Subject: Loading robot for lathe cells

We supply lathe builders with handling equipment that they fit into their own cells. We need a floor-standing six-axis robot arm with a gripper. It takes round steel blanks, 165 mm across and up to 10 kg, from a pallet and loads them into the chuck. It should swap a finished part for a blank in one visit to the machine. Some customers will fit their own tools instead.

We expect to take 400 a year and can pay about €30,000 each, without the control cabinet, which stands apart and runs on 400 V three-phase. Air is 6 bar.

What it must do:
- carry 45 kg, tool included, with its centre up to 150 mm ahead of the tool flange
- reach 2,041 mm from the vertical axis to the wrist centre, all the way round with no dead sector
- swing a quarter turn at full load and full stretch in 1.5 s
- return to a taught point within ±0.2 mm, and keep its taught points when a motor is changed
- run 20,000 hours between overhauls, in coolant splash and chips

If air or power fails, no axis may sag and no part may drop. An axis that runs away at full speed must meet a mechanical stop that absorbs the blow.

The tool flange is ISO 9409-1-100-6-M8. The floor plates are already in the cells. They take eight M24 bolts in pairs 220 mm apart, with two pairs facing each other at 910 mm and the other two at 796 mm. Fitters bring the robot in by fork truck, on forks 80 mm wide and 40 mm thick, and the truck allows 1,000 kg with the gripper on.

---

**What the stretched arm asks of the shoulder**

I start with the arm straight out, because that pose sizes almost everything. The reach splits into 400 mm from A1 to A2, 810 mm to A3, and a forearm of 818 mm set 145 mm off the elbow axis: 400 + 810 + √(145² + 818²) = 2,041 mm. The load hangs 170 + 150 = 320 mm beyond the wrist centre, so it pulls on A2 with 45 × 9.81 × 1.96 = 865 N m. With estimated masses, the wrist adds 430, the arm with its motors 910 and the link arm 390. A2 has to hold about 2,600 N m.

There are two ways to do that. One is a 12 N m motor with a balancing spring. Through 161:1 at 85% efficiency that motor gives 1,640 N m, so the spring would have to carry the other 960 and would bring a cylinder and two pivots to maintain. The other is a 22 N m motor, which gives 3,000 N m and weighs about 10 kg more. I take the larger motor. The column has a bored lug at the rear that could carry a balancer. Nothing uses it here, and it is dead weight.

A2's margin settles the materials. Base and column are ductile iron. Link arm, arm and wrist are aluminium A356. In iron, the link arm's 50 kg of casting would gain about 80 kg at 0.4 m, or 310 N m. That takes most of the margin, and an iron arm further out would exceed it.

There is one link arm, on the right. The A3 reducer sits in a deep cup at its elbow, so the forearm lies in the plane of A1, only 96 mm from the A2 reducer's seat. Twelve M16 screws on a 140 mm radius hold the link arm on the A2 reducer. At 70 kN each and a friction of 0.15 they carry 17.6 kN m, against a peak of 6.5.

All the large housings are sand castings. At 400 a year, metal moulds for pieces this size would not pay at the target price, and a welded column would need its oil rooms built up from many plates. Sand casting asks for 3 mm of allowance on machined faces and for even walls: about 11 mm in the link arm and 9 mm in the arm. The column's rear lug is cored out to a 16 mm wall.

**Buying fewer kinds of drive**

The price also decides the drives. A1 needs less torque than A2 but gets the same 3,100 N m cycloidal reducer, so we buy 800 of one kind. A1 and A3 share a motor, and the three wrist motors are alike. A3 gets a smaller reducer, 141:1 and 1,570 N m, because the large one would put 36 kg more on the elbow and cost A2 another 290 N m.

| Axis | Holding torque needed | Rated |
|---|---|---|
| A2 | 2,600 N m | 3,000 |
| A3 | 710 N m | 1,400 |
| A4, hand bent square | 141 N m plus the hand | 200 |
| A5 | 141 N m plus the hand | 178 |

The hand adds an estimated 10 N m, so A5 holds 151 of its 178. A6 has 118 N m, which holds the full load 267 mm off its axis. Every motor has a brake that closes without power.

**Three drives through one forearm**

Motors for A5 and A6 at the wrist would be simple, but two of them weigh 17.4 kg and would load A2 with 280 N m, against some 90 N m from behind the elbow. Their cables would also have to pass A4. I put all three behind the elbow instead, where they help to balance the forearm. A4 and A5 drive nested tubes of 44 and 25 mm through toothed belts. A6 drives a 12 mm shaft inside them through a bellows coupling.

In the wrist, mitre gears turn the two inner drives onto cross shafts, and two belts carry them to the A5 axis. Strain-wave reducers sit at the joints: 80:1, 100:1 and 80:1. The gears run in closed oil rooms and the belts run dry beside them. Shafts on which needles run are bearing steel, induction-hardened and ground. The pinions of the main axes are hobbed, case-hardened and ground.

Both wrist belts pull on a 16005 bearing in the trunnion. I estimate 650 N, which gives (8,060 / 650)³ × 10⁶ / (60 × 1,000) ≈ 32,000 h at a mean 1,000 rpm.

The A5 output is held by eight M6 screws on a 78 mm circle: 8 × 9,300 × 0.15 × 0.039 = 435 N m, against a 400 N m peak. That is thin, so two 8 mm dowels in radial slots back them up. Alone they would take 400 / 0.076 = 5.3 kN each. They bear on the slots' flat flanks along a narrow line, so I estimate that this would dent the aluminium by a few hundredths of a millimetre.

**More than a full turn**

No dead sector means A1 must turn past 360°, so it gets ±185°. A fixed stop cannot allow that. A cast dog on the column therefore pushes a loose polyurethane buffer along a channel on the pedestal until it meets an end wall, about 29° to either side. A2, A3 and A5 have fixed buffers.

The harness lies in two 40 mm hoses that loop round the pedestal with a bend radius of (420 − 136) / 2 = 142 mm. It then crosses A2 and A3 in 56 mm hoses, gripped at each end by split collars. Motor leads and resolver leads end in separate gasketed boxes at the rear.

The foot follows the floor plates, 984 × 856 mm. Static moment plus A2's peak come to about 11 kN m, or 11,000 / 0.796 / 2 = 6.9 kN a bolt, which is little for M24 (some 200 kN at the proof stress of class 8.8). Two lanes, 96 mm wide and 54 mm high, run through the base for the forks.

**Two blanks in one visit**

With a single gripper, the robot would have to put the finished part down before fetching the blank. I mount two bought three-jaw grippers back to back on a 16 mm plate, and half a turn of A6 swaps them. The fingers close on 160 to 180 mm, which suits the 165 mm blank. A finished part turned below 160 mm where it is gripped needs fingers that reach further in; its size has to be asked of the buyer. Loaded with two blanks, the gripper pulls on A5 with at most 28 × 9.81 × 0.39 = 107 N m. The valves sit in a sheet-steel box on the arm, which keeps the air lines short. They hold their position without power, and a check valve guards their inlet. Screws through the lid's lip would not press it down, and coolant would creep in over the rim. Four screws from above therefore press the lid onto a foam gasket, and collars on the corner blocks stop it where the foam keeps 2 of its 3 mm. The corners of the box are welded, and the blocks are set in sealant, as their own screws pass through its end walls.

**Assembly and service**

The column is built upside down: A1 reducer, dog, then the base lowered on, and both turned over. A2 reducer, motors, link arm, arm and wrist follow, then harness, covers and gripper. The wrist draws off the outer tube with its reducer and inner shafts once the reducer's screws are out and the A6 motor and the middle tube's pulley, key and two circlips are off. A1 to A5 are zeroed with a sprung pin that a dial gauge presses into a notch on the next link. On A6 such a pin would stand in the way of the tool. A mark alone, read to half a millimetre on the flange's rim, would leave a blank 110 mm off the axis 0.9 mm out. A loose 6 mm pin, which comes with the robot, therefore goes through the gripper's foot and the tool flange into the A6 reducer, 55 mm off the axis. With h6 on the pin and H7 in both holes the play is at most 0.04 mm there, or 0.08 mm at the blank. A customer's tool needs the same hole in its foot, or has to come off for this.

**Against the brief**

- Payload: met. Every axis holds 45 kg at 150 mm, with A2 at just under 90% of its rating by estimated masses, valve box included.
- Reach: met, 2,041 mm. All round: met, 370°.
- Quarter turn: about 1.2 s, from 4,000 N m on an estimated 900 kg m² and 128°/s. To be tested.
- Repeatability: to be tested. Taught points after a motor change: to be tested on all six axes.
- 20,000 hours: to be tested. The trunnion bearing should reach it by the estimate above; reducers and belts have still to be worked out for the cell's loads and speeds.
- Coolant and chips: to be tested, the valve box with its gasket included.
- No sagging: brakes on all six axes, to be tested. Their torque has yet to be specified: A2's must hold 2,600 / 161 = 16 N m at the motor, plus a margin.
- No dropped part: the spring alone grips with 900 N, and 0.15 × 900 = 135 N holds a dry 98 N blank at rest. Wet with coolant, at a friction of 0.10, the 90 N left would not, so this is missed once the air behind the check valve has leaked away. An emergency stop without air is to be tested. Both grippers need stronger springs: at 0.10, rest alone takes 98 / 0.10 = 980 N, and the emergency stop and a margin have to be worked out on top. That may mean a larger, heavier gripper.
- Runaway stops: missed. A4 and A6 have no mechanical stop, only limits in the controller. A1 has one that is too small: at full stretch and speed the axis carries ½ × 900 × 2.23² ≈ 2.2 kJ, and the buffer takes about 1.1 kJ at half its height. It must be renewed after such a stop. At one end of A1's travel the cable loop has only 4° left once the buffer is met, so a hard stop can also pull on the hoses. On A5 the load alone brings ½ × 4.6 × 4.28² = 42 J, against about 33 J in its buffer. A2 and A3 are to be tested, and I expect them to be over the limit too. A4 and A6 need buffered stops, fixed ones if their range is cut to under ±180°. The other four need buffers sized for all that moves and the motor's push, and the cable loop must be longer by what A1's buffer gives, with the motor cables behind the power box moved clear of its bend.
- Tool flange: met, six M8 on 100 mm round a 63 mm bore. Floor bolts: met, eight 25 mm holes in pairs 220 mm apart, at 910 and 796 mm. Forks: met, 96 × 54 mm lanes for 80 × 40 mm.
- Mass: not shown. It comes to about 987 kg with valve box and gripper, of which an estimated 14 kg are cables and hoses and 27 kg the oil, some 30 l. The 13 kg left are 1.3%, which the tolerance of the sand castings can use up, and the stronger grippers and the buffered stops come on top. The column's unused lug has to go, and the sum has to be done again with that tolerance in it.
- Price: not costed. Sand castings and shared motors and reducers serve it. Quotes for 400 a year have to be added up against the €30,000.

Other trade-offs remain. With the gripper's hose fitted, the controller must keep A4 and A6 to about half of their ±350°. The A4 and A5 motors are levered by hand to tension their belts, as there are no jack screws.

The stronger grip, the buffered stops, the longer cable loop and the column without its lug that the list above asks for are not yet in the model that follows, and all of them must be made before its release.

design.py (build123d, millimetres) builds the pieces and their assembly, and ends with product, the parts list, where each made piece names the folder of its shop programs. Its other words: bodies: what moves as one, the first standing still; joins: how the copies of a body hold; joints: a tree, each at 0 in the pose drawn; stops: copies that meet at the end of a range; couples: gears, screws, belts and cables; followers: pushed along until they touch; springs: their two ends; cables: drawn only; order: each copy with the way it comes from, and how far; show: about six seconds of the product at work; stands: false if it is held, hung or bolted down; mounted: what a wall, door or bench holds; pushed: stays until it is moved on; yearly: how many are made in a year; spec: the ratings, loads, sizes and flows of such a product; drives: what moves each axis; tools: tool points with their payload. Part 1 of 6:

FILE: design.py
import functools
import math
from bisect import bisect
from collections import defaultdict, namedtuple
from itertools import accumulate

from build123d import *


# ---------------------------------------------------------------- axes and pose
SHOULDER_X, SHOULDER_Z = 400, 865  # A2, ahead of A1 and above the floor
LINK_LENGTH = 810  # A2 to A3
FOREARM_RISE, FOREARM_LENGTH = 145, 818  # A3 to the wrist centre
HAND_LENGTH = 170  # wrist centre to the tool flange
A2_RANGE, A3_RANGE = (-140, 35), (-120, 158)
A1_RANGE, A5_RANGE = 185, 119  # to either side
OVERRUN = 1  # so far past each end of their ranges A1, A2, A3 and A5 meet a buffer
BASE_TURN, LINK_LEAN, FOREARM_PITCH, HAND_PITCH = 84, 46, 27, 6

# ---------------------------------------------------------------- shop sizes
STOCK, DRAFT = 3, 1.1  # machining allowance on castings, and the draft of a loose pattern
LEAD = 0.5  # lead-in chamfer
PRESS = 0.01  # a shaft (k5) over a bearing's bore, a bearing over its seat (N7)
TIGHT = 0.05  # a plug over the hole that it is pressed into
SLIP, LARGE_SLIP = 0.04, 0.2  # a spigot under its bore: up to 200 across, and above
MILLED = 0.1  # a milled seat over the spigot of a bought unit
SLOT_PLAY = 0.5  # a dowel in its slot, toward either end
RELIEF = 0.5  # a face that must not bear stands so far back
SQUEEZE = 0.8  # what is left of a flat gasket's thickness
# Keyed hubs have SLIP; a circlip or a screw holds those that come off in service, retaining compound the others.
# Bearing rings get the compound too, screws thread locker, and the oil rooms' joint faces and the valve box's lid blocks sealant; the joins leave that out
PITCH = {3: 0.5, 4: 0.7, 5: 0.8, 6: 1, 8: 1.25, 10: 1.5, 12: 1.75, 14: 1.5, 16: 2, 18: 1.5, 42: 1.5}
CLEAR = {3: 3.4, 4: 4.5, 5: 5.5, 6: 6.6, 8: 9, 10: 11, 12: 13.5, 16: 17.5}
HEAD = {3: 5.5, 4: 7, 5: 8.5, 6: 10, 8: 13, 10: 16, 12: 18, 16: 24}  # ISO 4762
SOCKET = {3: 2.5, 4: 3, 5: 4, 6: 5, 8: 6, 10: 8, 12: 10, 16: 14}
WASHERS = {8: (8.4, 16, 1.6), 10: (10.5, 20, 2), 16: (17, 30, 3)}  # ISO 7089: bore, outside, thickness
KEYS = {4: (4, 2.5, 1.8), 6: (6, 3.5, 2.8), 10: (8, 5, 3.3)}  # DIN 6885, by width: height, depth in the shaft, depth in the hub

UP, DOWN, LEFT, RIGHT, FORE, AFT = (0, 0, 1), (0, 0, -1), (0, 1, 0), (0, -1, 0), (1, 0, 0), (-1, 0, 0)
STANDING = (Align.CENTER, Align.CENTER, Align.MIN)

# What is machined on a casting. A floor or face is a plane whose normal points at the tool.
Seat = namedtuple("Seat", "floor d rise core mouth", defaults=(0, 0))  # round: cut from rise down to the floor, round a cored hole; a fit has a lead-in at mouth
Land = namedtuple("Land", "floor width height corner rise")  # a flat with round corners
Holes = namedtuple("Holes", "face spots d depth kind", defaults=("drill",))  # drill, tap, ream, flat (a spot face or counterbore), or slot


def facing(normal, x=0, y=0, z=0):
    """The plane through (x, y, z) that looks along normal."""
    return Plane((x, y, z), x_dir=LEFT if abs(normal[0]) == 1 else FORE, z_dir=normal)


def polar(radius, angle):
    return radius * math.cos(math.radians(angle)), radius * math.sin(math.radians(angle))


def radial(radius, angle, z):
    """The plane that looks outward from the z axis."""
    return Plane((*polar(radius, angle), z), UP, (*polar(1, angle), 0))


def circle_of(diameter, count, start=0):
    return [polar(diameter / 2, start + 360 * k / count) for k in range(count)]


def corners(x, y):
    return [(x, y), (-x, y), (-x, -y), (x, -y)]


def outline(points, radius=0):
    """A face from corners (x, y), or (x, y, radius) where one has a radius of its own; a negative radius is a chamfer."""
    with BuildSketch() as sketch:
        make_face(Wire.make_polygon([p[:2] for p in points]).edges())
        for p in points:
            if r := p[2] if len(p) > 2 else radius:
                (fillet if r > 0 else chamfer)(sketch.vertices().sort_by_distance((*p[:2], 0))[0], abs(r))
    return sketch.sketch


def turned(profile, plane=Plane.XY):
    """A solid of revolution about the plane's normal, from corners (radius, height)."""
    with BuildPart() as part:
        with BuildSketch(Plane(plane.origin, plane.x_dir, -plane.y_dir)):
            add(outline(profile))
        revolve(axis=Axis(plane.origin, plane.z_dir))
    return part.part


def rod(plane, diameter, length, edge=0):
    """A cylinder that stands on the plane, with its far edge rounded or chamfered."""
    return turned([(0, 0), (diameter / 2, 0), (diameter / 2, length, edge), (0, length)], plane)


def slab(plane, points, thickness, corner=0, edge=0):
    """An outline raised from the plane, with round corners and edges."""
    with BuildPart() as part:
        with BuildSketch(plane):
            add(outline(points, corner))
        extrude(amount=thickness, dir=plane.z_dir)
        if edge:
            fillet([e for face in part.faces().filter_by(plane) for e in face.edges()], edge)
    return part.part


def sleeve(steps, bore, start=0, lead=LEAD):
    """The profile of a turned piece: outside steps (diameter, to height) and bore steps likewise (0: solid), with both ends chamfered."""
    def wall(rows, way):
        points, z = [], start
        for d, to in rows:
            points += [(d / 2, z), (d / 2, to)]
            z = to
        (r0, z0), (r1, z1) = points[0], points[-1]
        first = [(r0 - way * lead, z0), (r0, z0 + lead)] if r0 else [(0, z0)]
        last = [(r1, z1 - lead), (r1 - way * lead, z1)] if r1 else [(0, z1)]
        return first + points[1:-1] + last

    return wall(steps, 1) + wall(bore or [(0, steps[-1][1])], -1)[::-1]


def grooved(steps, start, diameter, width):
    """Steps for sleeve, with a groove from start on."""
    size = next(d for d, to in steps if to > start)
    return [s for s in steps if s[1] < start] + [(size, start), (diameter, start + width)] + [s for s in steps if s[1] > start + width]


def pilot(holes):
    """Diameter and depth of the drill under a tap."""
    return round(holes.d - PITCH[holes.d] + 0.01, 1), holes.depth + 3 * PITCH[holes.d]


def slot_faces(holes):
    """The mouths of slots that point at their face's origin; each is a slip fit across a dowel."""
    with BuildSketch(holes.face) as sketch:
        for x, y in holes.spots:
            with Locations((x, y)):
                SlotCenterToCenter(2 * SLOT_PLAY, holes.d + PRESS + SLIP, math.degrees(math.atan2(y, x)))
    return sketch.sketch.faces()


def cutters(features):
    """The solids that machining takes away."""
    out = []
    for f in features:
        if isinstance(f, Seat):
            r = f.d / 2
            top = [(r, f.mouth - LEAD), (r + LEAD, f.mouth), (r + LEAD, f.rise)] if f.mouth else [(r, f.rise)]
            out.append(turned([(0, 0), (r, 0), *top, (0, f.rise)], f.floor))
        elif isinstance(f, Land):
            out.append(slab(f.floor, corners(f.width / 2, f.height / 2), f.rise, f.corner))
        elif f.kind == "slot":
            out += [Solid.extrude(mouth, -f.depth * f.face.z_dir) for mouth in slot_faces(f)]
        else:
            r, deep = f.d / 2, f.depth
            profile = [(0, 0), (r, 0), (r, -deep)]
            if f.kind == "tap":
                r, deep = pilot(f)[0] / 2, pilot(f)[1]
                profile += [(r, -f.depth), (r, -deep)]
            hole = turned([*profile, (0, -deep - (0 if f.kind == "flat" else 0.6 * r))])
            out += [f.face.location * Pos(*spot) * hole for spot in f.spots]
    return out


def machined(blank, features):
    """A blank less its seats, lands and holes, one feature after the other."""
    with BuildPart() as part:
        add(blank)
        for feature in features:
            add(cutters([feature]), mode=Mode.SUBTRACT)
    return part.part


def section(x, y0, y1, z0, z1, above, below, mid):
    """The outline across X at x: y0 to y1 wide at height mid. above, below: 2 an ellipse, 6 nearly square."""
    y, half, edges = (y0 + y1) / 2, (y1 - y0) / 2, []
    for high, power in ((z1 - mid, above), (z0 - mid, below)):
        turns = [k * math.pi / 400 for k in range(401)]
        rise = [abs(math.sin(t)) ** (2 / power) if 0 < k < 400 else 0 for k, t in enumerate(turns)]
        fine = [Vector(x, y + half * math.copysign(abs(math.cos(t)) ** (2 / power), math.cos(t)), mid + high * r) for t, r in zip(turns, rise)]
        run = [0, *accumulate((b - a).length for a, b in zip(fine, fine[1:]))]
        spots = [(bisect(run, s := run[-1] * k / 12) - 1, s) for k in range(1, 12)]
        points = [fine[0], *(fine[i] + (fine[i + 1] - fine[i]) * ((s - run[i]) / (run[i + 1] - run[i])) for i, s in spots), fine[-1]]
        ways = [Vector(0, 0, way * high).normalized() * (run[-1] / 12) for way in (1, -1)]
        edges.append(Edge.make_spline(points, ways, parameters=list(range(13)), scale=False))
    return Wire(edges)


def even(rows, count):
    """Rows at even steps, on curves that pass through the given ones and never overshoot them."""
    steps = [math.hypot(b[0] - a[0], max(abs(v - u) for u, v in zip(a[1:5], b[1:5]))) for a, b in zip(rows, rows[1:])]
    rates = [[(v - u) / h for u, v in zip(a, b)] for a, b, h in zip(rows, rows[1:], steps)]
    slopes = [rates[0], *([2 * p * q / (p + q) if p * q > 0 else 0 for p, q in zip(a, b)] for a, b in zip(rates, rates[1:])), rates[-1]]
    out = []
    for i in range(count):
        s, k = i * sum(steps) / (count - 1), 0
        while k < len(steps) - 1 and s > steps[k]:
            s, k = s - steps[k], k + 1
        t, h = s / steps[k], steps[k]
        out.append([(1 + 2 * t) * (1 - t) ** 2 * a + t * (1 - t) ** 2 * h * p + t * t * (3 - 2 * t) * b + t * t * (t - 1) * h * q for a, b, p, q in zip(rows[k], rows[k + 1], slopes[k], slopes[k + 1])])
    return out


def flowing(rows, count=14):
    """A smooth solid along X through rows (x, y0, y1, z0, z1, fullness above, fullness below, height of the widest line)."""
    return Solid.make_loft([section(*row) for row in even(rows, count)])


# ---------------------------------------------------------------- bought units, each about its own axis z
# Servo motors: flange face on z = 0, shaft along +z, sockets on +x. Flanges to IEC 60072.
Motor = namedtuple("Motor", "side length cap cap_across flange spigot spigot_high circle screw hole shaft shaft_long key plug")
Plug = namedtuple("Plug", "thread pitch d long block out")  # a round plug, and the block that its socket stands on
SMALL_PLUG, LARGE_PLUG = Plug(23, 1, 26, 70, 30, 21), Plug(40, 1.5, 43, 80, 42, 24)
MAIN_MOTOR = Motor(190, 234, 55, 176, 14, 180, 4, 215, 12, 14.5, 32, 58, 10, LARGE_PLUG)
SHOULDER_MOTOR = MAIN_MOTOR._replace(length=306, cap=16)
WRIST_MOTOR = Motor(126, 196, 36, 114, 11, 110, 3, 130, 8, 10, 19, 40, 6, SMALL_PLUG)
MOTOR_WALL, BRAKE_LONG, RESOLVER_LONG, MOTOR_BEARING_WIDE = 14, 34, 18, 16
SOCKET_BACK, SOCKET_APART, PLUG_GRIP = 77, 44, 10
SHAFT_THREAD = Holes(facing(UP, z=MAIN_MOTOR.shaft_long), [(0, 0)], 10, 30, "flat")  # takes the pinion's screw

# Cycloidal reducers: the flange seats on z = 0, the output looks along +z, the motor lies toward -z.
Cycloidal = namedtuple("Cycloidal", "flange thick circle screws screw sunk spigot depth body top race carrier output module sun planet face motor")
MAIN_REDUCER = Cycloidal(500, 36, 452, 24, 16, 17, 410, 85, 410, 36, 320, 340, 46, 2.5, 17, 68, 18, 196)
ELBOW_REDUCER = Cycloidal(340, 22, 310, 24, 10, 0, 270, 10, 244, 133, 186, 232, 160, 1.5, 20, 70, 16, 183)
RING_PINS = 40
CRANK_ANGLES = (90, 210, 330)
MAIN_OUTPUT = [(16, [polar(140, a + 13 * (k - 1.5)) for a in CRANK_ANGLES for k in range(4)])]
ELBOW_OUTPUT = [(10, [polar(103, a + 11.5 * (k - 2.5)) for a in CRANK_ANGLES for k in range(6)]), (16, [polar(77, a + b) for a in CRANK_ANGLES for b in (-12, 12)])]
OUTPUT_THREAD = 1.7  # depth of the reducers' threads, in diameters
MAIN_PIN, ELBOW_PIN = polar(140, 270), polar(100, 270)  # the dowels that clock the links on the carriers
DRAIN_THREAD, DRAIN_SUNK, DRAIN_BORE = 18, 5, 12  # in the middle of a main reducer's carrier
BACKLASH = 0.15

# Strain-wave reducers with a crossed roller bearing, in the same frame.
StrainWave = namedtuple("StrainWave", "flange thick circle screws screw sunk spigot depth output face out_circle out_screws out_screw pins out_bore hub bore through notch ratio")
ROLL_REDUCER = StrainWave(166, 52, 150, 12, 6, 3, 130, 25, 120, 60, 66, 12, 8, 100, 32, 52, 40, 30, (0, -77), 80)  # frame size 40
HAND_REDUCER = StrainWave(138, 26, 126, 12, 5, 6, 112, 30, 96, 30, 78, 8, 6, 76, 30, 24, 12, CLEAR[4], (-63, 0), 80)  # frame size 32
BEND_REDUCER = HAND_REDUCER._replace(ratio=100)  # the high-torque kind; a floating bearing on its input hub carries the far end of the bend shaft
INPUT_HUB, CAM_TOP = 17, 21  # the input hub beyond the case, and the cam's far face inside it
DOWEL_D, DOWEL_LONG, LONG_DOWEL = 8, 20, 40
NOTCH_SHANK, NOTCH_LONG, NOTCH_D, NOTCH_HIGH, NOTCH_DEEP = 6, 8, 10, 3, 2.5  # the notch pins, at which the axes are zeroed
ZERO_PIN = polar(55, 60)  # but A6 by a loose pin of the same diameter, through the tool flange into its reducer's case

BEARINGS = {"6001": (12, 28, 8), "6805": (25, 37, 7), "6901": (12, 24, 6), "6908": (40, 62, 12), "16005": (25, 47, 8), "slim 90": (90, 106, 8)}
NEEDLES = {"HK1210": (12, 16, 10), "NK24/16": (24, 32, 16)}
SEAL, CARTRIDGE_SEAL = (50, 72, 8), (12, 24, 7)  # DIN 3760, on the pinions and the cross shafts
SLEEVE_SEAL, HOLLOW_SEAL, SHAFT_SEAL = (28, 35, 4), (25, 32, 4), (12, 16, 3)  # slim lip seals for the wrist's nested shafts
CORD, CORD_DEEP, CORD_WIDE = 2, 1.55, 2.7  # the wrist's O-rings, and their grooves
Circlip = namedtuple("Circlip", "groove wide thick free gap")  # the groove's diameter and width; the ring's thickness, the diameter of its free edge, and its opening
CIRCLIPS = {12: Circlip(11.5, 1.1, 1, 15.1, 3.3), 24: Circlip(22.9, 1.3, 1.2, 28.9, 4), 40: Circlip(37.5, 1.85, 1.75, 46.3, 5.6)}  # DIN 471
E_CLIP, SNAP_RING = Circlip(3.2, 0.65, 0.6, 7, 2.6), Circlip(24.8, 1.3, 1.2, 21.3, 4)  # on a 4 pin, and in a 24 bore
MITRE_MODULE, MITRE_LARGE, MITRE_SMALL = 2, 30, 20
BELT_PITCH, BELT_WIDE, BELT_LAND, BELT_BACK = 5, 12, 0.57, 1.2  # HTD 5M
TOOTH_HIGH, TOOTH_R, TOOTH_FILLET = 2.06, 1.49, 0.43


def make_screw(size, length):
    """ISO 4762."""
    r, head = size / 2, HEAD[size] / 2
    with BuildPart() as screw:
        add(turned([(0, -length), (r - 0.4, -length), (r, 0.4 - length), (r, 0), (head, 0), (head, 0.9 * size), (head - 0.1 * size, size), (0, size)]))
        with BuildSketch(Plane.XY.offset(size)):
            RegularPolygon(SOCKET[size] / 2, 6, major_radius=False)
        extrude(amount=-0.55 * size, mode=Mode.SUBTRACT)
    return screw.part


def make_set_screw():
    """ISO 4026, M5 x 8."""
    with BuildPart() as screw:
        add(turned([(0, -8), (1.9, -8), (2.5, -7.4), (2.5, 0), (0, 0)]))
        with BuildSketch():
            RegularPolygon(1.25, 6, major_radius=False)
        extrude(amount=-3, mode=Mode.SUBTRACT)
    return screw.part


def make_ring(bore, outside, width):
    return turned([(bore / 2, 0), (outside / 2, 0), (outside / 2, width), (bore / 2, width)])


def make_washer(size):
    return make_ring(*WASHERS[size])


def make_nut():
    """ISO 4032, M6."""
    with BuildPart() as nut:
        add(slab(Plane.XY, circle_of(10 / math.cos(math.pi / 6), 6), 5.2))
        Hole(3)
    return nut.part


def make_circlip(clip):
    bore, outside = sorted((clip.groove, clip.free))
    with BuildPart() as ring:
        add(make_ring(bore, outside, clip.thick))
        Box(outside, clip.gap, clip.thick, align=(Align.MIN, Align.CENTER, Align.MIN), mode=Mode.SUBTRACT)
    return ring.part


def make_dowel(length):
    """ISO 2338."""
    return turned(sleeve([(DOWEL_D, length)], []))


def make_pull_dowel():
    """ISO 8735, tapped for its puller."""
    return turned(sleeve([(DOWEL_D + PRESS, DOWEL_LONG)], [(0, DOWEL_LONG - 10), (5, DOWEL_LONG)]))


CLINCH_HOLE = 5.4


def make_clinch_nut():
    """M4, its shank in the sheet below z = 0."""
    return turned([(2, -0.9), (CLINCH_HOLE / 2, -0.9), (CLINCH_HOLE / 2, 0), (3.95, 0), (3.95, 2), (2, 2)])


BONDED_BORE, BONDED_WEB, BONDED_D, BONDED_THICK, BONDED_LIP = 10.7, 12.6, 16, 1.5, 0.2  # bonded seal M10


def make_bonded_seal_ring():
    return make_ring(BONDED_WEB, BONDED_D, BONDED_THICK)


def make_bonded_seal_lip():
    r, web = BONDED_BORE / 2, BONDED_WEB / 2
    half = [(r, 0.3 * BONDED_THICK), (r + 0.2, -BONDED_LIP), (r + 0.5, -BONDED_LIP), (web, 0)]
    return turned(half + [(x, BONDED_THICK - z) for x, z in half[::-1]])


def seat_of(name):
    return BEARINGS[name][1] - PRESS


def make_inner_ring(name):
    bore, outside, width = BEARINGS[name]
    return make_ring(bore, bore + 0.32 * (outside - bore), width)


def make_outer_ring(name):
    bore, outside, width = BEARINGS[name]
    return turned(sleeve([(outside, width)], [(bore + 0.32 * (outside - bore) + 0.06, width)], lead=0.3))


def make_needle_bearing(name):
    bore, outside, width = NEEDLES[name]
    return make_ring(bore + PRESS + SLIP, outside + TIGHT, width)


def make_shaft_seal(seal):
    """Its lip looks along +z, at the oil."""
    shaft, seat, width = seal
    wall = (seat - shaft) / 11
    lip, rim = shaft / 2 - 0.2 * max(wall, 0.75), seat / 2 + 0.1 * wall
    return turned([(lip + wall, 0), (rim, 0), (rim, width), (rim - wall, width), (rim - wall, width / 4), (lip + 1.5 * wall, width / 4), (lip + 1.5 * wall, 7 * width / 8), (lip, 3 * width / 4)])


def make_o_ring(reducer):
    with BuildPart() as ring:
        Torus(reducer.spigot / 2 - 1.2, 1.5)
    return ring.part


def make_spigot_ring(bore):
    """O-ring on a spigot that enters this bore."""
    with BuildPart() as ring:
        Torus((bore - SLIP - CORD_DEEP) / 2, CORD / 2)
    return ring.part


def cord_groove(steps, start):
    return grooved(steps, start, next(d for d, to in steps if to > start) - 2 * CORD_DEEP, CORD_WIDE)


def make_key(width, length):
    """DIN 6885 A, along z on the floor of its keyway."""
    with BuildPart() as key:
        with BuildSketch(Plane.YZ):
            SlotOverall(length, width, rotation=90)
        extrude(amount=KEYS[width][0])
    return key.part


def keyseat(shaft, width, length, z):
    """The room of a key whose middle lies at z, on the +x side of a shaft."""
    return Pos(shaft / 2 - KEYS[width][1], 0, z) * make_key(width, length)


def keyway(bore, width, start, end):
    return slab(facing(UP, z=start), [(0, -width / 2), (bore / 2 + KEYS[width][2], -width / 2), (bore / 2 + KEYS[width][2], width / 2), (0, width / 2)], end - start)


def motor_rooms(m):
    """Along the motor: the bore, and where stator, rear bearing, brake and resolver begin."""
    resolver = MOTOR_WALL - m.length - 6
    brake = resolver + RESOLVER_LONG + 2
    bearing = brake + BRAKE_LONG + 2
    return m.cap_across - MOTOR_WALL, bearing + MOTOR_BEARING_WIDE + 4, bearing, brake, resolver


def motor_sockets(m):
    """The power and the signal plug, each with its place."""
    return [(plug, Pos(m.side / 2 + plug.out, y, SOCKET_BACK - m.length)) for plug, y in ((m.plug, SOCKET_APART / 2), (SMALL_PLUG, -SOCKET_APART / 2))]


def make_motor_housing(m):
    bore, stator, bearing, brake, resolver = motor_rooms(m)
    half, notch, race = m.side / 2, m.circle / 2 / math.sqrt(2) - HEAD[m.screw] / 2 - 3.5, m.shaft + 24
    with BuildPart() as housing:
        add(slab(facing(UP, z=-m.flange), corners(half, half), m.flange, 0.08 * m.side))
        with BuildSketch(facing(UP, z=m.cap - m.length)) as body:
            Rectangle(m.side - 2, m.side - 2)
            with Locations(*corners(notch + half, notch + half)):
                RectangleRounded(m.side, m.side, HEAD[m.screw] / 2 + 2, mode=Mode.SUBTRACT)  # room for the flange screws
            fillet([v for v in body.vertices() if max(abs(v.X), abs(v.Y)) > half - 2], 5)
        extrude(amount=m.length - m.cap - m.flange)
        add(slab(facing(UP, z=-m.length), circle_of(m.cap_across / math.cos(math.pi / 8), 8, 22.5), m.cap + 4, 6, 3))  # resolver cap
        add(rod(facing(DOWN, z=-m.length), 0.2 * m.side, 11, 3))  # cover of the brake release
        Cylinder(m.spigot / 2 - SLIP / 2, m.spigot_high, align=STANDING)
        for plug, socket in motor_sockets(m):
            add(slab(facing(FORE, half - 4, socket.position.Y, socket.position.Z - plug.block / 2), corners(plug.block / 2, plug.block / 2), plug.out + plug.block / 2 + 4, 4))
            add(rod(Plane(socket), plug.thread, PLUG_GRIP))
        add(turned([(0, resolver - 2), (bore / 2, resolver - 2), (bore / 2, bearing), (race / 2, bearing), (race / 2, stator - 4), (bore / 2, stator - 4), (bore / 2, -MOTOR_BEARING_WIDE - 6), (race / 2, -MOTOR_BEARING_WIDE - 6), (race / 2, -6), (m.shaft / 2 + 1, -6), (m.shaft / 2 + 1, 9), (0, 9)]), mode=Mode.SUBTRACT)
        add(cutters([Holes(Plane.XY, circle_of(m.circle, 4, 45), m.hole, m.flange, "flat")]), mode=Mode.SUBTRACT)
    return housing.part


def make_motor_stator(m):
    """Laminations between two winding heads."""
    bore, start, end = motor_rooms(m)[0] / 2, motor_rooms(m)[1], -MOTOR_BEARING_WIDE - 10
    gap = 0.3 * m.side
    return turned([(gap + 4, start), (bore - 6, start), (bore - 6, start + 14), (bore, start + 14), (bore, end - 14), (bore - 6, end - 14), (bore - 6, end), (gap + 4, end), (gap + 4, end - 14), (gap, end - 14), (gap, start + 14), (gap + 4, start + 14)])


def make_motor_rotor(m):
    """Shaft, magnet drum and key."""
    start, end, r, gap = motor_rooms(m)[1] + 14, -MOTOR_BEARING_WIDE - 24, (m.shaft + PRESS) / 2, 0.3 * m.side - 0.7
    with BuildPart() as rotor:
        add(turned([(0, motor_rooms(m)[4]), (r, motor_rooms(m)[4]), (r, start), (gap, start), (gap, end), (r, end), (r, m.shaft_long - 1), (r - 1, m.shaft_long), (0, m.shaft_long)]))
        add(keyseat(m.shaft, m.key, m.shaft_long - 22, m.shaft_long / 2 + 3))
        if m != WRIST_MOTOR:
            add(cutters([SHAFT_THREAD]), mode=Mode.SUBTRACT)
    return rotor.part


def make_motor_bearing(m):
    return make_ring(m.shaft + PRESS + SLIP, m.shaft + 24, MOTOR_BEARING_WIDE)


def make_motor_brake(m):
    """Magnet body and armature plate."""
    r, bore = m.shaft / 2 + 1, motor_rooms(m)[0] / 2
    return turned([(r, 0), (bore - 10, 0), (bore - 10, 8), (bore - 20, 8), (bore - 20, 10), (bore, 10), (bore, BRAKE_LONG), (r, BRAKE_LONG)])


def make_motor_resolver(m):
    """Toothed stator ring in its carrier."""
    with BuildPart() as resolver:
        add(turned([(m.shaft / 2 + 0.5, 0), (motor_rooms(m)[0] / 2, 0), (motor_rooms(m)[0] / 2, 3), (m.shaft / 2 + 18, 3), (m.shaft / 2 + 18, RESOLVER_LONG), (m.shaft / 2 + 0.5, RESOLVER_LONG)]))
        with PolarLocations(m.shaft / 2 + 5, 12):
            Box(11, 2.5, RESOLVER_LONG, align=STANDING, mode=Mode.SUBTRACT)
    return resolver.part


def make_motor_plug(plug):
    """Round plug with its union nut and gland."""
    return turned(sleeve([(plug.d + 2, 20), (plug.d - 2, plug.long - 16), (plug.d - 6, plug.long)], [(plug.thread, PLUG_GRIP + 1), (0, plug.long)]))


def spur_outline(module, teeth, steps):
    """Involute teeth, 20 degrees, with a tooth on +x."""
    pitch = module * teeth / 2
    base, root, tip = pitch * math.cos(math.radians(20)), pitch - 1.25 * module, pitch + module
    involute = lambda r: math.tan(a := math.acos(min(base / r, 1))) - a
    half = lambda r: math.degrees((math.pi * module / 2 - BACKLASH) / (2 * pitch) + involute(pitch) - involute(r))
    radii = [root] * (root < base) + [max(root, base) + (tip - max(root, base)) * k / steps for k in range(steps + 1)]
    flank = [(r, -half(r)) for r in radii] + [(r, half(r)) for r in radii[::-1]]
    return [polar(r, 360 * k / teeth + a) for k in range(teeth) for r, a in flank]


def crank_circle(g):
    return g.module * (g.sun + g.planet) / 2


def main_bearing_heights(g):
    """Where the two angular-contact bearings begin, and their width."""
    return 8 - g.depth, g.top - 38, 22


def make_reducer_case(g):
    low, high, wide = main_bearing_heights(g)
    s, seat = g.spigot / 2 - LARGE_SLIP / 2, g.race / 2 + 19
    groove = [(s, -7), (s - 2.4, -7), (s - 2.4, -3), (s, -3)]  # for the O-ring
    above = [(g.body / 2, g.thick), (g.body / 2, g.top)] if g.top > g.thick else []
    with BuildPart() as case:
        add(turned([(seat - 5, -g.depth), (s - 1, -g.depth), (s, 1 - g.depth), *groove, (s, 0), (g.flange / 2, 0), (g.flange / 2, g.thick - 1), (g.flange / 2 - 1, g.thick), *above,
                    (seat, g.top), (seat, high), (seat - 9, high), (seat - 9, low + wide), (seat, low + wide), (seat, low), (seat - 5, low)]))
        face = facing(UP, z=g.thick)
        add(cutters([Holes(face, circle_of(g.circle, g.screws, 7.5), CLEAR[g.screw], g.thick, "flat")]), mode=Mode.SUBTRACT)
        if g.sunk:
            add(cutters([Holes(face, circle_of(g.circle, g.screws, 7.5), HEAD[g.screw] + 2, g.sunk, "flat")]), mode=Mode.SUBTRACT)
            add(cutters([Holes(face, circle_of(g.circle, 8, 15), 12, g.sunk, "flat")]), mode=Mode.SUBTRACT)  # jacking holes
    return case.part


def carrier_threads(g, bolts):
    return [Holes(facing(UP, z=g.output), spots, size, OUTPUT_THREAD * size, "flat") for size, spots in bolts]


CARRIER_DRAIN = Holes(facing(UP, z=MAIN_REDUCER.output - DRAIN_SUNK), [(0, 0)], DRAIN_THREAD, 15, "flat")


def make_reducer_carrier(g, bolts, pin):
    """The carrier."""
    low, high, wide = main_bearing_heights(g)
    r, out = g.race / 2, g.carrier / 2 - LARGE_SLIP / 2
    with BuildPart() as carrier:
        add(turned([(0, 16 - g.depth), (14, 16 - g.depth), (14, 1 - g.depth), (r, 1 - g.depth), (r, low + wide + 1), (r + 9, low + wide + 1), (r + 9, high - 1), (r, high - 1), (r, g.top + 1), (out, g.top + 1), (out, g.output - 1), (out - 1, g.output), (0, g.output)]))
        add(cutters([Holes(facing(DOWN, z=-g.depth), [polar(crank_circle(g), -a) for a in CRANK_ANGLES], 16 * g.module, g.depth + high + 9, "flat")]), mode=Mode.SUBTRACT)
        add(cutters([*carrier_threads(g, bolts), Holes(facing(UP, z=g.output), [pin], DOWEL_D, DOWEL_LONG / 2, "flat")]), mode=Mode.SUBTRACT)
        if g == MAIN_REDUCER:
            add(cutters([Seat(CARRIER_DRAIN.face, 30, DRAIN_SUNK), CARRIER_DRAIN, CARRIER_DRAIN._replace(d=DRAIN_BORE, depth=g.output + g.depth)]), mode=Mode.SUBTRACT)
    return carrier.part


def make_reducer_crank(g):
    """Spur gear on its eccentric shaft."""
    high = main_bearing_heights(g)[1]
    with BuildPart() as crank:
        add(slab(facing(UP, z=-g.depth - 1.5 - g.face), spur_outline(g.module, g.planet, 2), g.face))
        add(rod(facing(UP, z=-g.depth - 2), 16 * g.module - SLIP, g.depth + high + 10.9))
    return crank.part


def make_reducer_bearing(g):
    return make_ring(g.race + SLIP, g.race + 38, main_bearing_heights(g)[2])


def make_reducer_seal(g):
    lip, rim = g.race / 2 - 0.8, g.race / 2 + 19.4
    return turned([(lip, 1), (lip + 4, 0), (lip + 4, 9), (rim - 3, 9), (rim - 3, 0), (rim, 0), (rim, 12), (lip + 2, 12)])


def make_wave_case(w):
    """Circular spline and the outer ring of the crossed roller bearing."""
    s = w.spigot / 2 - SLIP / 2
    with BuildPart() as case:
        add(turned([(w.hub / 2 + 0.03, -w.depth), (s - 1, -w.depth), (s, 1 - w.depth), (s, 0), (w.flange / 2, 0), (w.flange / 2, w.thick - 1), (w.flange / 2 - 1, w.thick), (w.output / 2 + 0.03, w.thick), (w.output / 2 + 0.03, 6),
                    (s - 12, 6), (s - 12, 5 - w.depth), (w.hub / 2 + 0.03, 5 - w.depth)]))
        face = facing(UP, z=w.thick)
        add(cutters([Holes(face, circle_of(w.circle, w.screws, 15), CLEAR[w.screw], w.thick, "flat")]), mode=Mode.SUBTRACT)
        if w.sunk:
            add(cutters([Holes(face, circle_of(w.circle, w.screws, 15), HEAD[w.screw] + 1, w.sunk, "flat")]), mode=Mode.SUBTRACT)
        add(cutters([Holes(face, [w.notch, *[ZERO_PIN] * (w == HAND_REDUCER)], NOTCH_SHANK, NOTCH_LONG + 2, "flat")]), mode=Mode.SUBTRACT)  # pin holes
    return case.part


def wave_threads(w):
    return Holes(facing(UP, z=w.face), circle_of(w.out_circle, w.out_screws, 180 / w.out_screws), w.out_screw, 2.5 * w.out_screw, "flat")


def wave_dowels(w, face, depth, kind="slot", turn=45):
    """For the two dowels that clock a link on the output. A spigot centres the link, so it has radial slots for them."""
    return Holes(face, circle_of(w.pins, 2, turn), DOWEL_D, depth, kind)


def make_wave_output(w):
    """Flexspline cup on the inner ring of the bearing."""
    cup, r = w.spigot / 2 - 12.5, w.output / 2
    with BuildPart() as output:
        add(turned([(cup - 1.5, 6 - w.depth), (cup, 6 - w.depth), (cup, 6.05), (r, 6.05), (r, w.face - LEAD), (r - LEAD, w.face), (w.out_bore / 2, w.face), (w.out_bore / 2, 10), (cup - 1.5, 10)]))
        add(cutters([wave_threads(w), wave_dowels(w, facing(UP, z=w.face), DOWEL_LONG / 2 + 1, "flat")]), mode=Mode.SUBTRACT)
    return output.part


def make_wave_generator(w):
    """Cam with its thin bearing, on a keyed hub."""
    cam, start = w.spigot / 2 - 14.03, -w.depth - INPUT_HUB
    bore, top = (w.bore + SLIP) / 2, CAM_TOP - w.depth
    front = [(bore, top), (bore, 9.95), (w.through / 2, 9.95)] if w == ROLL_REDUCER else [(w.through / 2, top)]  # a hollow shaft runs on to its bearing in the output
    with BuildPart() as generator:
        add(turned([(bore, start), (w.bore / 2 + 2.5, start), (w.hub / 2, start + 1), (w.hub / 2, 5.05 - w.depth), (w.hub / 2 + 4, 5.05 - w.depth), (w.hub / 2 + 4, 7 - w.depth), (cam, 7 - w.depth), (cam, top),
                    *front, (w.through / 2, -w.depth), (bore, -w.depth)]))
        add(keyway(w.bore, 4, start, -w.depth), mode=Mode.SUBTRACT)
    return generator.part


def make_mitre_gear(teeth, bore, back, phase=0):
    """Zerol mitre gear: apex at the origin, hub ending at z = back, keyway on +x, first tooth phase pitches from it."""
    m, pitch = MITRE_MODULE, MITRE_MODULE * teeth / 2
    cone, right = pitch * math.sqrt(2), math.pi / 4
    base = math.asin(math.sin(right) * math.cos(math.radians(20)))
    root, tip = right - math.atan(1.25 * m / cone), right + math.atan(m / cone)
    roll = lambda d: math.acos(math.cos(d) / math.cos(base)) / math.sin(base) - math.acos(math.tan(base) / math.tan(d)) if d > base else 0
    half = lambda d: math.degrees(math.pi / (2 * teeth) - BACKLASH / (2 * pitch) + roll(right) - roll(d))
    cones = (root, right - 0.6 * (tip - right), right, tip)
    flank = [(d, -half(d)) for d in cones] + [(d, half(d)) for d in cones[::-1]]
    star = lambda z: Wire.make_polygon([(*polar(z * math.tan(d), 360 * (k + phase) / teeth + a), z) for k in range(teeth) for d, a in flank])
    toe, step, hub = 0.72 * pitch, 3.2, bore / 2 + 7
    with BuildPart() as gear:
        add(Solid.make_loft([star(toe - 4), star(pitch + 4)], ruled=True))
        add(turned([(0, toe + step), (toe - step, toe + step), (toe + step, toe - step), (pitch + step, pitch - step), (pitch - step, pitch + step), (0, pitch + step)]), mode=Mode.INTERSECT)
        add(turned([(0, pitch), (hub, pitch), (hub, back - 1), (bore / 2 + 1.5, back - 1), (bore / 2 + 1.5, back), (0, back)]))
        add(rod(Plane.XY, bore + SLIP, back), mode=Mode.SUBTRACT)
        add(keyway(bore, 4, 0, back), mode=Mode.SUBTRACT)
    return gear.part


def pitch_radius(teeth):
    return teeth * BELT_PITCH / (2 * math.pi)


def belt_legs(wheels):
    """The pitch line, clockwise round wheels (x, y, radius), the radius negative under a roller on the back: each leg's start, heading, length and curvature."""
    spans = []
    for (x0, y0, r0), (x1, y1, r1) in zip(wheels, wheels[1:] + wheels[:1]):
        far = math.hypot(x1 - x0, y1 - y0)
        heading = math.atan2(y1 - y0, x1 - x0) + math.asin((r1 - r0) / far)
        left = Vector(-math.sin(heading), math.cos(heading))
        spans.append((Vector(x0, y0) + left * r0, Vector(x1, y1) + left * r1, heading, r1))
    legs = []
    for (start, end, heading, r), (_, _, onward, _) in zip(spans, spans[1:] + spans[:1]):
        legs += [(start, heading, (end - start).length, 0), (end, heading, abs(r) * ((heading - onward) * math.copysign(1, r) % math.tau), 1 / r)]
    return legs


def belt_wheels(teeth, apart, roller=None):
    """Two equal pulleys at the origin and at x = apart. A roller presses the span at -y inward."""
    r = pitch_radius(teeth)
    return [(0, 0, r), (apart, 0, r)] + ([(*roller, -ROLLER_D / 2 - BELT_BACK)] if roller else [])


def roller_place(teeth, apart, x, length):
    """Where, at x, the roller takes up the slack of a belt of this length."""
    low, high = -pitch_radius(teeth) - ROLLER_D / 2, 0
    for _ in range(45):
        y = (low + high) / 2
        low, high = (y, high) if sum(leg[2] for leg in belt_legs(belt_wheels(teeth, apart, (x, y)))) < length else (low, y)
    return x, y


def make_belt(teeth, apart, roller=None):
    """A toothed belt with round teeth, as it lies on its wheels."""
    legs = belt_legs(belt_wheels(teeth, apart, roller))
    ends = list(accumulate(leg[2] for leg in legs))

    def along(s, depth):
        k = min(bisect(ends, s), len(legs) - 1)
        (start, heading, length, bend), left = legs[k], lambda a: Vector(-math.sin(a), math.cos(a))
        run = s - ends[k] + length
        at = start + (left(heading - bend * run) - left(heading)) / bend if bend else start + left(heading - math.pi / 2) * run
        return at - left(heading - bend * run) * depth

    crown, foot = BELT_LAND + TOOTH_HIGH, BELT_LAND + TOOTH_FILLET
    half = [(TOOTH_R + TOOTH_FILLET, BELT_LAND), (TOOTH_R + 0.3 * TOOTH_FILLET, foot - 0.7 * TOOTH_FILLET), (TOOTH_R, foot)]
    tooth = [(-s, depth) for s, depth in half] + [(0, crown)] + half[::-1]
    inside = []
    for k in range(round(ends[-1] / BELT_PITCH)):
        points = [along((k * BELT_PITCH + s) % ends[-1], depth) for s, depth in [*tooth, (BELT_PITCH - half[0][0], BELT_LAND)]]
        inside += [*[Edge.make_three_point_arc(*points[i:i + 3]) for i in (0, 2, 4)], Edge.make_line(*points[6:])]
    back = [[along(end - part * leg[2], -BELT_BACK) for part in (1, 0.5, 0)] for leg, end in zip(legs, ends)]
    with BuildPart() as belt:
        with BuildSketch(facing(UP, z=-BELT_WIDE / 2)):
            make_face([Edge.make_three_point_arc(*points) if leg[3] else Edge.make_line(*points[::2]) for leg, points in zip(legs, back)])
            make_face(inside, mode=Mode.SUBTRACT)
        extrude(amount=BELT_WIDE, dir=UP)
    return belt.part


ROLLER_D, ROLLER_HUB, ROLLER_THROW, ROLLER_FROM, ROLLER_TOP, ROLLER_GRIP = 40, 20, 4, 1.5, 16.5, 10


def make_tensioner_hub():
    """Eccentric: it is turned about its screw at the origin, which then clamps it."""
    with BuildPart() as hub:
        add(turned([(0, 0), (ROLLER_HUB / 2 + 1, 0), (ROLLER_HUB / 2 + 1, ROLLER_FROM - 0.1), (ROLLER_HUB / 2, ROLLER_FROM - 0.1), (ROLLER_HUB / 2, ROLLER_TOP - 2), (ROLLER_HUB / 2 + 1.5, ROLLER_TOP - 2), (ROLLER_HUB / 2 + 1.5, ROLLER_TOP), (0, ROLLER_TOP)], facing(UP, ROLLER_THROW)))
        with Locations((0, 0, ROLLER_TOP)):
            CounterBoreHole(CLEAR[6] / 2, HEAD[6] / 2 + 0.3, ROLLER_TOP - ROLLER_GRIP)
        with BuildSketch(facing(UP, 2.6 * ROLLER_THROW, z=ROLLER_TOP)):
            RegularPolygon(2, 6, major_radius=False)  # for the key that turns it
        extrude(amount=-5, mode=Mode.SUBTRACT)
    return hub.part


def make_tensioner_roller():
    """Runs on the belt's back, and its two rims keep the belt in line."""
    return turned(sleeve([(ROLLER_D + 3, ROLLER_FROM + 1), (ROLLER_D, ROLLER_TOP - 1), (ROLLER_D + 3, ROLLER_TOP)], [(ROLLER_HUB + SLIP, ROLLER_TOP - 2.1), (ROLLER_HUB + 3.5, ROLLER_TOP)], ROLLER_FROM, 0.2))


def make_screw_plug(size):
    """DIN 908."""
    r = size / 2
    with BuildPart() as plug:
        add(turned([(0, -12), (r - 1, -12), (r, -11), (r, 0), (r + 2.5, 0), (r + 2.5, size // 4, -0.5), (0, size // 4)]))
        with BuildSketch(Plane.XY.offset(size // 4)):
            RegularPolygon(size // 4, 6, major_radius=False)
        extrude(amount=-7.5, mode=Mode.SUBTRACT)
    return plug.part


DRAIN_HOSE, NIPPLE_LONG = 16, 34


def make_hose_nipple():
    """For a push-on hose."""
    with BuildPart() as nipple:
        add(turned([(0, -12), (DRAIN_THREAD / 2, -12), (DRAIN_THREAD / 2, 8), (6, 8), (6, 16), (7, 16), (6, 24), (7, 24), (5.6, NIPPLE_LONG), (0, NIPPLE_LONG)]))
        add(slab(Plane.XY, circle_of(25, 6), 8))
        Hole(4.5)
    return nipple.part


def make_end_cap(diameter):
    """Rubber-covered cap for a bore, its outer face on z = 0."""
    r = diameter / 2 + 0.15
    return turned([(0, 0), (r, 0), (r, -7), (r - 1, -8), (r - 3, -8), (r - 3, -2), (0, -2)])


# Polyurethane buffers, 95 Shore A, which take 4.5 J a cm3 at half their height and are renewed after a crash
Buffer = namedtuple("Buffer", "d high stud stud_long")
SHOULDER_BUFFER, ELBOW_BUFFER, WRIST_BUFFER = Buffer(63, 50, 12, 20), Buffer(40, 50, 8, 12), Buffer(25, 15, 6, 8)
TRAILER_D, TRAILER_WAIST, TRAILER_LONG, TRAILER_PLATE = 63, 60, 100, 6


def make_buffer(b):
    return turned([(0, -b.stud_long), (b.stud / 2, -b.stud_long), (b.stud / 2, 0), (b.d / 2, 0), (b.d / 2, b.high, b.d / 8), (0, b.high)])


def buffer_hole(b, face, spots=((0, 0),)):
    return Holes(face, list(spots), b.stud, b.stud_long + 2 * PITCH[b.stud], "tap")


def make_trailing_stop():
    """A buffer between two steel plates, about its middle."""
    return turned(sleeve([(TRAILER_D, TRAILER_PLATE - TRAILER_LONG / 2), (TRAILER_WAIST, TRAILER_LONG / 2 - TRAILER_PLATE), (TRAILER_D, TRAILER_LONG / 2)], [], -TRAILER_LONG / 2))


GLAND_THREAD, GLAND_NOSE, LOCK_NUT_THICK = 12, 24, 5


def make_lock_nut(thread):
    with BuildPart() as nut:
        add(slab(Plane.XY, circle_of(1.38 * thread, 6), LOCK_NUT_THICK))
        Hole(thread / 2)
    return nut.part


def make_gland(thread):
    """Cable gland to EN 62444."""
    with BuildPart() as gland:
        add(turned([(0, -GLAND_THREAD), (thread / 2, -GLAND_THREAD), (thread / 2, 8), (0.62 * thread, 8), (0.62 * thread, GLAND_NOSE, 5), (0, GLAND_NOSE)]))
        add(slab(Plane.XY, circle_of(1.45 * thread, 6), 5))
        Hole(0.36 * thread)
    return gland.part


SUPPLY_CONDUIT, TOOL_CONDUIT, AIR_HOSE = 25, 34, 8
CONDUIT_THREADS, CONDUIT_STOP, CONDUIT_NOSE = {SUPPLY_CONDUIT: 25, TOOL_CONDUIT: 32}, 8, 30

def make_conduit_fitting(conduit):
    """Its claws lock into the corrugations of the conduit."""
    r = CONDUIT_THREADS[conduit] / 2
    with BuildPart() as fitting:
        add(turned([(0, -GLAND_THREAD), (r, -GLAND_THREAD), (r, 0), (conduit / 2 + 3, 0), (conduit / 2 + 3, CONDUIT_NOSE, 2), (0, CONDUIT_NOSE)]))
        add(slab(Plane.XY, circle_of(1.16 * (conduit + 7), 6), 6))
        with Locations((0, 0, CONDUIT_NOSE)):
            CounterBoreHole(r - 3, conduit / 2, CONDUIT_NOSE - CONDUIT_STOP)
    return fitting.part


def make_blanking_plug():
    """Shuts a spare M20 gland."""
    return turned(sleeve([(14.45, 0), (18, 2)], [], -16))


PALM_THICK, EARTH_LUG_LONG, BARREL_D = 1.7, 18, 5.5


def make_earth_lug():
    """Tube lug for 6 mm2 and M6; its lead leaves along +x."""
    with BuildPart() as lug:
        with BuildSketch():
            SlotCenterPoint((3, 0), (0, 0), 10)
            Circle(3.2, mode=Mode.SUBTRACT)
        extrude(amount=PALM_THICK)
        add(turned([(0, 0), (1.9, 0), (BARREL_D / 2, 2), (BARREL_D / 2, 10), (1.9, 10), (1.9, 2), (0, 2)], facing(FORE, EARTH_LUG_LONG - 10, z=BARREL_D / 2 + 0.1)))
    return lug.part


# Heavy rectangular connectors to EN 175301-801: the housing's length, its screws' spacing, the cut-out's length, and each module's rows, contacts a row and their diameter.
Connector = namedtuple("Connector", "long holes cut modules")
SIZE_24B = Connector(140, 130, 108, [(1, 2, 6)] * 2 + [(2, 2, 4)] * 2 + [(2, 4, 2.5), (2, 6, 1.6)])
SIZE_16B = Connector(113, 103, 82, [(2, 2, 2.5)] * 4)
CONNECTOR_WIDE, CONNECTOR_HOLES, CONNECTOR_CUT, MODULE_WIDE, INSERT_BACK = 44, 32, 35, 14.6, 14


def connector_screws(c):
    return corners(c.holes / 2, CONNECTOR_HOLES / 2)


def make_harness_socket(c, height):
    """Bulkhead housing with its locking lever; the insert stands through the cut-out."""
    long, wide, insert = c.long / 2, CONNECTOR_WIDE / 2, len(c.modules) * MODULE_WIDE / 2 + 3
    with BuildPart() as housing:
        add(slab(Plane.XY, corners(long, wide), 4, 4))
        add(slab(facing(UP, z=2), corners(long - 10, wide - 1), height - 2, 6, 1))
        add(slab(facing(UP, z=height - 16), corners(long - 22, wide + 3), 10, 2))  # lever
        add(slab(facing(DOWN), corners(insert, CONNECTOR_CUT / 2 - 0.5), INSERT_BACK, 2))
        add(slab(facing(UP, z=height - 8), corners(long - 14, wide - 5), 9, 3), mode=Mode.SUBTRACT)
        for k, (rows, count, d) in enumerate(c.modules):
            with Locations(((k + 0.5 - len(c.modules) / 2) * MODULE_WIDE, 0, height - 8)):
                with GridLocations(7, 28 / count, rows, count):
                    Cylinder(d / 2, 6, align=STANDING)
        with Locations((insert + 2, 0, height - 8), (-insert - 2, 0, height - 8)):
            Box(2, 10, 7, align=STANDING)  # earth contacts
        add(cutters([Holes(facing(UP, z=4), connector_screws(c), CLEAR[4], 4, "flat")]), mode=Mode.SUBTRACT)
    return housing.part


ELBOW_HIGH, ELBOW_TAIL, PUSH_IN = 30, 72, 16


def make_air_elbow():
    """Bulkhead elbow with its tail along +x, and a push-in socket for the air hose at each end."""
    inlet, tail = facing(UP, z=-GLAND_THREAD), facing(FORE, z=ELBOW_HIGH)
    with BuildPart() as elbow:
        add(turned([(0, -GLAND_THREAD), (10, -GLAND_THREAD), (10, 6), (12, 6), (12, 44, 8), (0, 44)]))
        add(slab(Plane.XY, circle_of(34, 6), 8))
        add(turned(sleeve([(20, 24), (27, 44), (18, ELBOW_TAIL)], []), tail))
        add([rod(inlet, AIR_HOSE - 1, GLAND_THREAD + ELBOW_HIGH + 4), rod(tail, AIR_HOSE - 2, ELBOW_TAIL)], mode=Mode.SUBTRACT)
        add([rod(inlet, AIR_HOSE, PUSH_IN), rod(tail.offset(ELBOW_TAIL - PUSH_IN), AIR_HOSE, PUSH_IN)], mode=Mode.SUBTRACT)
    return elbow.part


# ---------------------------------------------------------------- base frame: its rear is -x
FOOT = [(492, 135), (470, 178), (175, 428)]  # a quarter of the outline
FOOT_THICK, FOOT_PAD, FOOT_SEAT, FLOOR_HOLE = 20, 36, 33, 25
FLOOR_BOLTS = corners(455, 110) + corners(110, 398)  # for M24
FLOOR_PINS = [(0, 408), (0, -408)]
FORK_ANGLE, FORK_WIDE = 40, 150
FORK_LUG = [(262, 338), (214, 282), (150, 335), (186, 398)]
FORK_LANE, FORK_ROOF, FORK_RAIL, RIB_X = (184, 280), 76, 250, 75  # a fork runs along x between these two y, under a rail and two ribs
TROUGH_FLOOR, TROUGH_TOP = 104, 116  # the cable loop lies on it
SHROUD_R, SHROUD_THICK, SHROUD_LOW, SHROUD_HIGH = 386, 2, 118, 490
SHROUD_FROM, SHROUD_TO, SHROUD_SCREW_IN, SHROUD_SCREW_Z = 0.5, 151.5, 2.5, 62
A1_SEAT = 429  # the column's face on the reducer's flange
PEDESTAL_TOP = A1_SEAT - MAIN_REDUCER.output
PILOT_DEEP, HUB_WALL = 6, 30  # where a carrier is screwed on
PORTAL_X, PORTAL_HALF, PORTAL_OPEN, PORTAL_LOW, PORTAL_HIGH = -388, 160, 126, 49, 440  # the rear frame's face and opening
PLATE_THICK, PLATE_HALF = 3, 150
BOX_Y, BOX_Z, BOX_LONG, BOX_WIDE, BOX_HIGH, BOX_WALL, LID_HIGH = 81, 358, 160, 156, 100, 5, 15
BOX_SCREWS = [(58, 45), (58, -45)]
GASKET = 1
BOX_EARTH, LID_EARTH, PLATE_EARTH = facing(UP, 22, 52, BOX_WALL + 10), facing(DOWN, 0, 40), (100, 240)
LID_SCREWS = corners(69, 67)
BOX_WINDOW, BOX_WINDOW_X, ENTRY_RIM = 64, -10, 4  # for a cable entry plate
PLATE_SCREWS = [(y, z) for y in (-139, 139) for z in (62, 262)]
PLATE_ELBOW, PLATE_GLAND = (45, 160), (70, 235)
BOX_SIDE_Z = 50  # the connectors' height on the boxes
DATA_PORTS = [(-40, 20), (0, 25), (40, 20)]  # place and thread of three glands
BOARD_SCREWS, BOARD_STANDOFF = corners(45, 58), 30
LANES, TUBE_OUTSIDE = {"column": 288, "arm": 328}, 40  # the radii of the two self-supporting tubes that carry the harness round the trough
LOOP_SPARE = 2  # degrees of the tubes' upper run that are left when A1 meets its buffer
CLAMP_ANGLE, CLAMP_FROM, CLAMP_TO, CLAMP_HIGH, CLAMP_THICK, CLAMP_SCREWS = 258, 256, 360, 47, 15, [(262, 0), (354, 0)]
# A1 turns more than once round: the column's dog pushes the trailing stop along a channel, until that meets an end wall
CHANNEL_R, CHANNEL_PLAY, CHANNEL_WALL, CHANNEL_END, CHANNEL_FLOOR, CHANNEL_TOP = 220, 1, 8, 30, 286, 352
DOG_LONG, DOG_WIDE, DOG_HIGH, DOG_FOOT, DOG_PLAY, DOG_FOOT_R, DOG_SPAN = 70, 24, 88, 22, 4, (204, 248), 35
TRAILER_TRAVEL = A1_RANGE + OVERRUN - 180 + math.degrees(math.atan2(DOG_LONG / 2, CHANNEL_R - DOG_WIDE / 2) + math.asin(TRAILER_LONG / 2 / math.hypot(DOG_LONG / 2, CHANNEL_R - DOG_WIDE / 2)))  # to either side
DOG_ANGLE = 7.5  # on the column; the channel's middle lies opposite on the base
A1_GAUGE, A1_GAUGE_Z = polar(424, 158), 527
GAUGE_REACH = 28  # from a gauge cartridge's seat to the top of its notch pin

CLAMP = Plane((0, 0, TROUGH_TOP), (*polar(1, CLAMP_ANGLE), 0), UP)
BASE_EARTH = facing(UP, -330, 60, TROUGH_TOP)
PORTAL = facing(AFT, PORTAL_X)
TRAILER = Pos(CHANNEL_R, 0, CHANNEL_FLOOR + TRAILER_D / 2) * Rot(-90, 0, 0)
BASE_NOTCH = facing(UP, *A1_GAUGE, A1_GAUGE_Z - GAUGE_REACH - NOTCH_HIGH)
BASE_DRAIN, DRAIN_BOSS = radial(SHROUD_R + 4, 20, 72), 34  # where the A1 gearbox's drain hose ends
BOX_PLACES = [Plane((PORTAL_X - PLATE_THICK, way * BOX_Y, BOX_Z), (0, way, 0), AFT).location for way in (1, -1)]
BOX_FIXINGS = [(way * (BOX_Y + x), BOX_Z + y) for way in (1, -1) for x, y in BOX_SCREWS]
SHROUD_MID, SHROUD_HALF = (SHROUD_HIGH + SHROUD_LOW) / 2, (SHROUD_HIGH - SHROUD_LOW) / 2
SHROUD_SPOTS = [(a, way * (SHROUD_HALF - SHROUD_SCREW_Z)) for a in (SHROUD_FROM + SHROUD_SCREW_IN, SHROUD_TO - SHROUD_SCREW_IN) for way in (1, -1)]  # angle and height
SHROUD_SCREWS = [radial(SHROUD_R, way * a, SHROUD_MID + z) for way in (1, -1) for a, z in SHROUD_SPOTS]
BASE_CUTS = [
    Seat(facing(DOWN), 2 * FOOT[0][0] + 40, STOCK + 1, 2 * SHROUD_R - 30),
    Seat(facing(DOWN, z=PEDESTAL_TOP - HUB_WALL), 308, 8, 210),
    Seat(facing(UP, z=PEDESTAL_TOP + PILOT_DEEP), 380, STOCK + 1, 200),
    Seat(facing(UP, z=PEDESTAL_TOP), MAIN_REDUCER.carrier, PILOT_DEEP + 1, 200, PILOT_DEEP),
    *[Seat(facing(UP, x, y, FOOT_SEAT), 44, 12, FLOOR_HOLE) for x, y in FLOOR_BOLTS],
]


def notch_hole(face):
    return Holes(face, [(0, 0)], NOTCH_SHANK, NOTCH_LONG + 3, "ream")


def pin_hole(face, spot):
    """Slips over the dowel of a reducer's carrier."""
    return Holes(face, [spot], DOWEL_D + 0.1, DOWEL_LONG / 2 + 2)


BASE_DRAINS = Holes(facing(UP, z=TROUGH_TOP), circle_of(600, 4, 45), 8, TROUGH_TOP - TROUGH_FLOOR + 2)
BASE_HOLES = [
    Holes(facing(UP, z=FOOT_PAD + 4), FLOOR_BOLTS, FLOOR_HOLE, FOOT_PAD + 8),
    Holes(facing(UP, z=FOOT_PAD), FLOOR_PINS, 20, FOOT_PAD + 4),
    Holes(facing(UP, z=PEDESTAL_TOP), [(x, -y) for x, y in MAIN_OUTPUT[0][1]], CLEAR[16], HUB_WALL + 1),
    Holes(PORTAL, [(y, -z) for y, z in PLATE_SCREWS + BOX_FIXINGS], 6, 14, "tap"),
    Holes(CLAMP, CLAMP_SCREWS, 6, 14, "tap"),
    Holes(BASE_EARTH, [(0, 0)], 6, 14, "tap"),
    *[Holes(place, [(0, 0)], 8, 14, "tap") for place in SHROUD_SCREWS],
    pin_hole(facing(UP, z=PEDESTAL_TOP), (MAIN_PIN[0], -MAIN_PIN[1])),
    notch_hole(BASE_NOTCH),
    Holes(BASE_DRAIN, [(0, 0)], DRAIN_THREAD, DRAIN_BOSS + 4, "tap"),
]


def ring_sector(inner, outer, start, end, low, high, edge=4):
    with BuildPart() as sector:
        with BuildSketch(Plane.XZ.rotated((0, 0, start))):
            add(outline([(inner, low), (outer, low), (outer, high, edge), (inner, high, edge)]))
        revolve(axis=Axis.Z, revolution_arc=end - start)
    return sector.part


def stop_channel():
    """The trailing stop's channel, about +x. The dog passes through a slot in each end wall."""
    inner, outer, span = CHANNEL_R - TRAILER_WAIST / 2 - CHANNEL_PLAY, math.hypot(CHANNEL_R + TRAILER_D / 2, TRAILER_LONG / 2) + CHANNEL_PLAY, TRAILER_TRAVEL + 25
    ends = [Plane(Rot(0, 0, way * TRAILER_TRAVEL) * facing((0, way, 0), y=way * TRAILER_LONG / 2).location) for way in (1, -1)]
    with BuildPart() as channel:
        with BuildSketch(Plane.XZ.rotated((0, 0, -span))):
            add(outline([(176, CHANNEL_FLOOR - 70), (outer + CHANNEL_WALL, CHANNEL_FLOOR - 12, 10), (outer + CHANNEL_WALL, CHANNEL_TOP, 3), (176, CHANNEL_TOP)]))
        revolve(axis=Axis.Z, revolution_arc=2 * span)
        add(ring_sector(inner, outer, -span - 1, span + 1, CHANNEL_FLOOR, CHANNEL_TOP + 1, 0) - [slab(end, corners(300, 400), 2 * CHANNEL_END) for end in ends], mode=Mode.SUBTRACT)
        add(ring_sector(CHANNEL_R - DOG_WIDE / 2 - DOG_PLAY, CHANNEL_R + DOG_WIDE / 2 + 2 * DOG_PLAY, -span - 1, span + 1, A1_SEAT - MAIN_REDUCER.thick - DOG_HIGH - DOG_PLAY, CHANNEL_TOP + 1, 0), mode=Mode.SUBTRACT)
    return channel.part
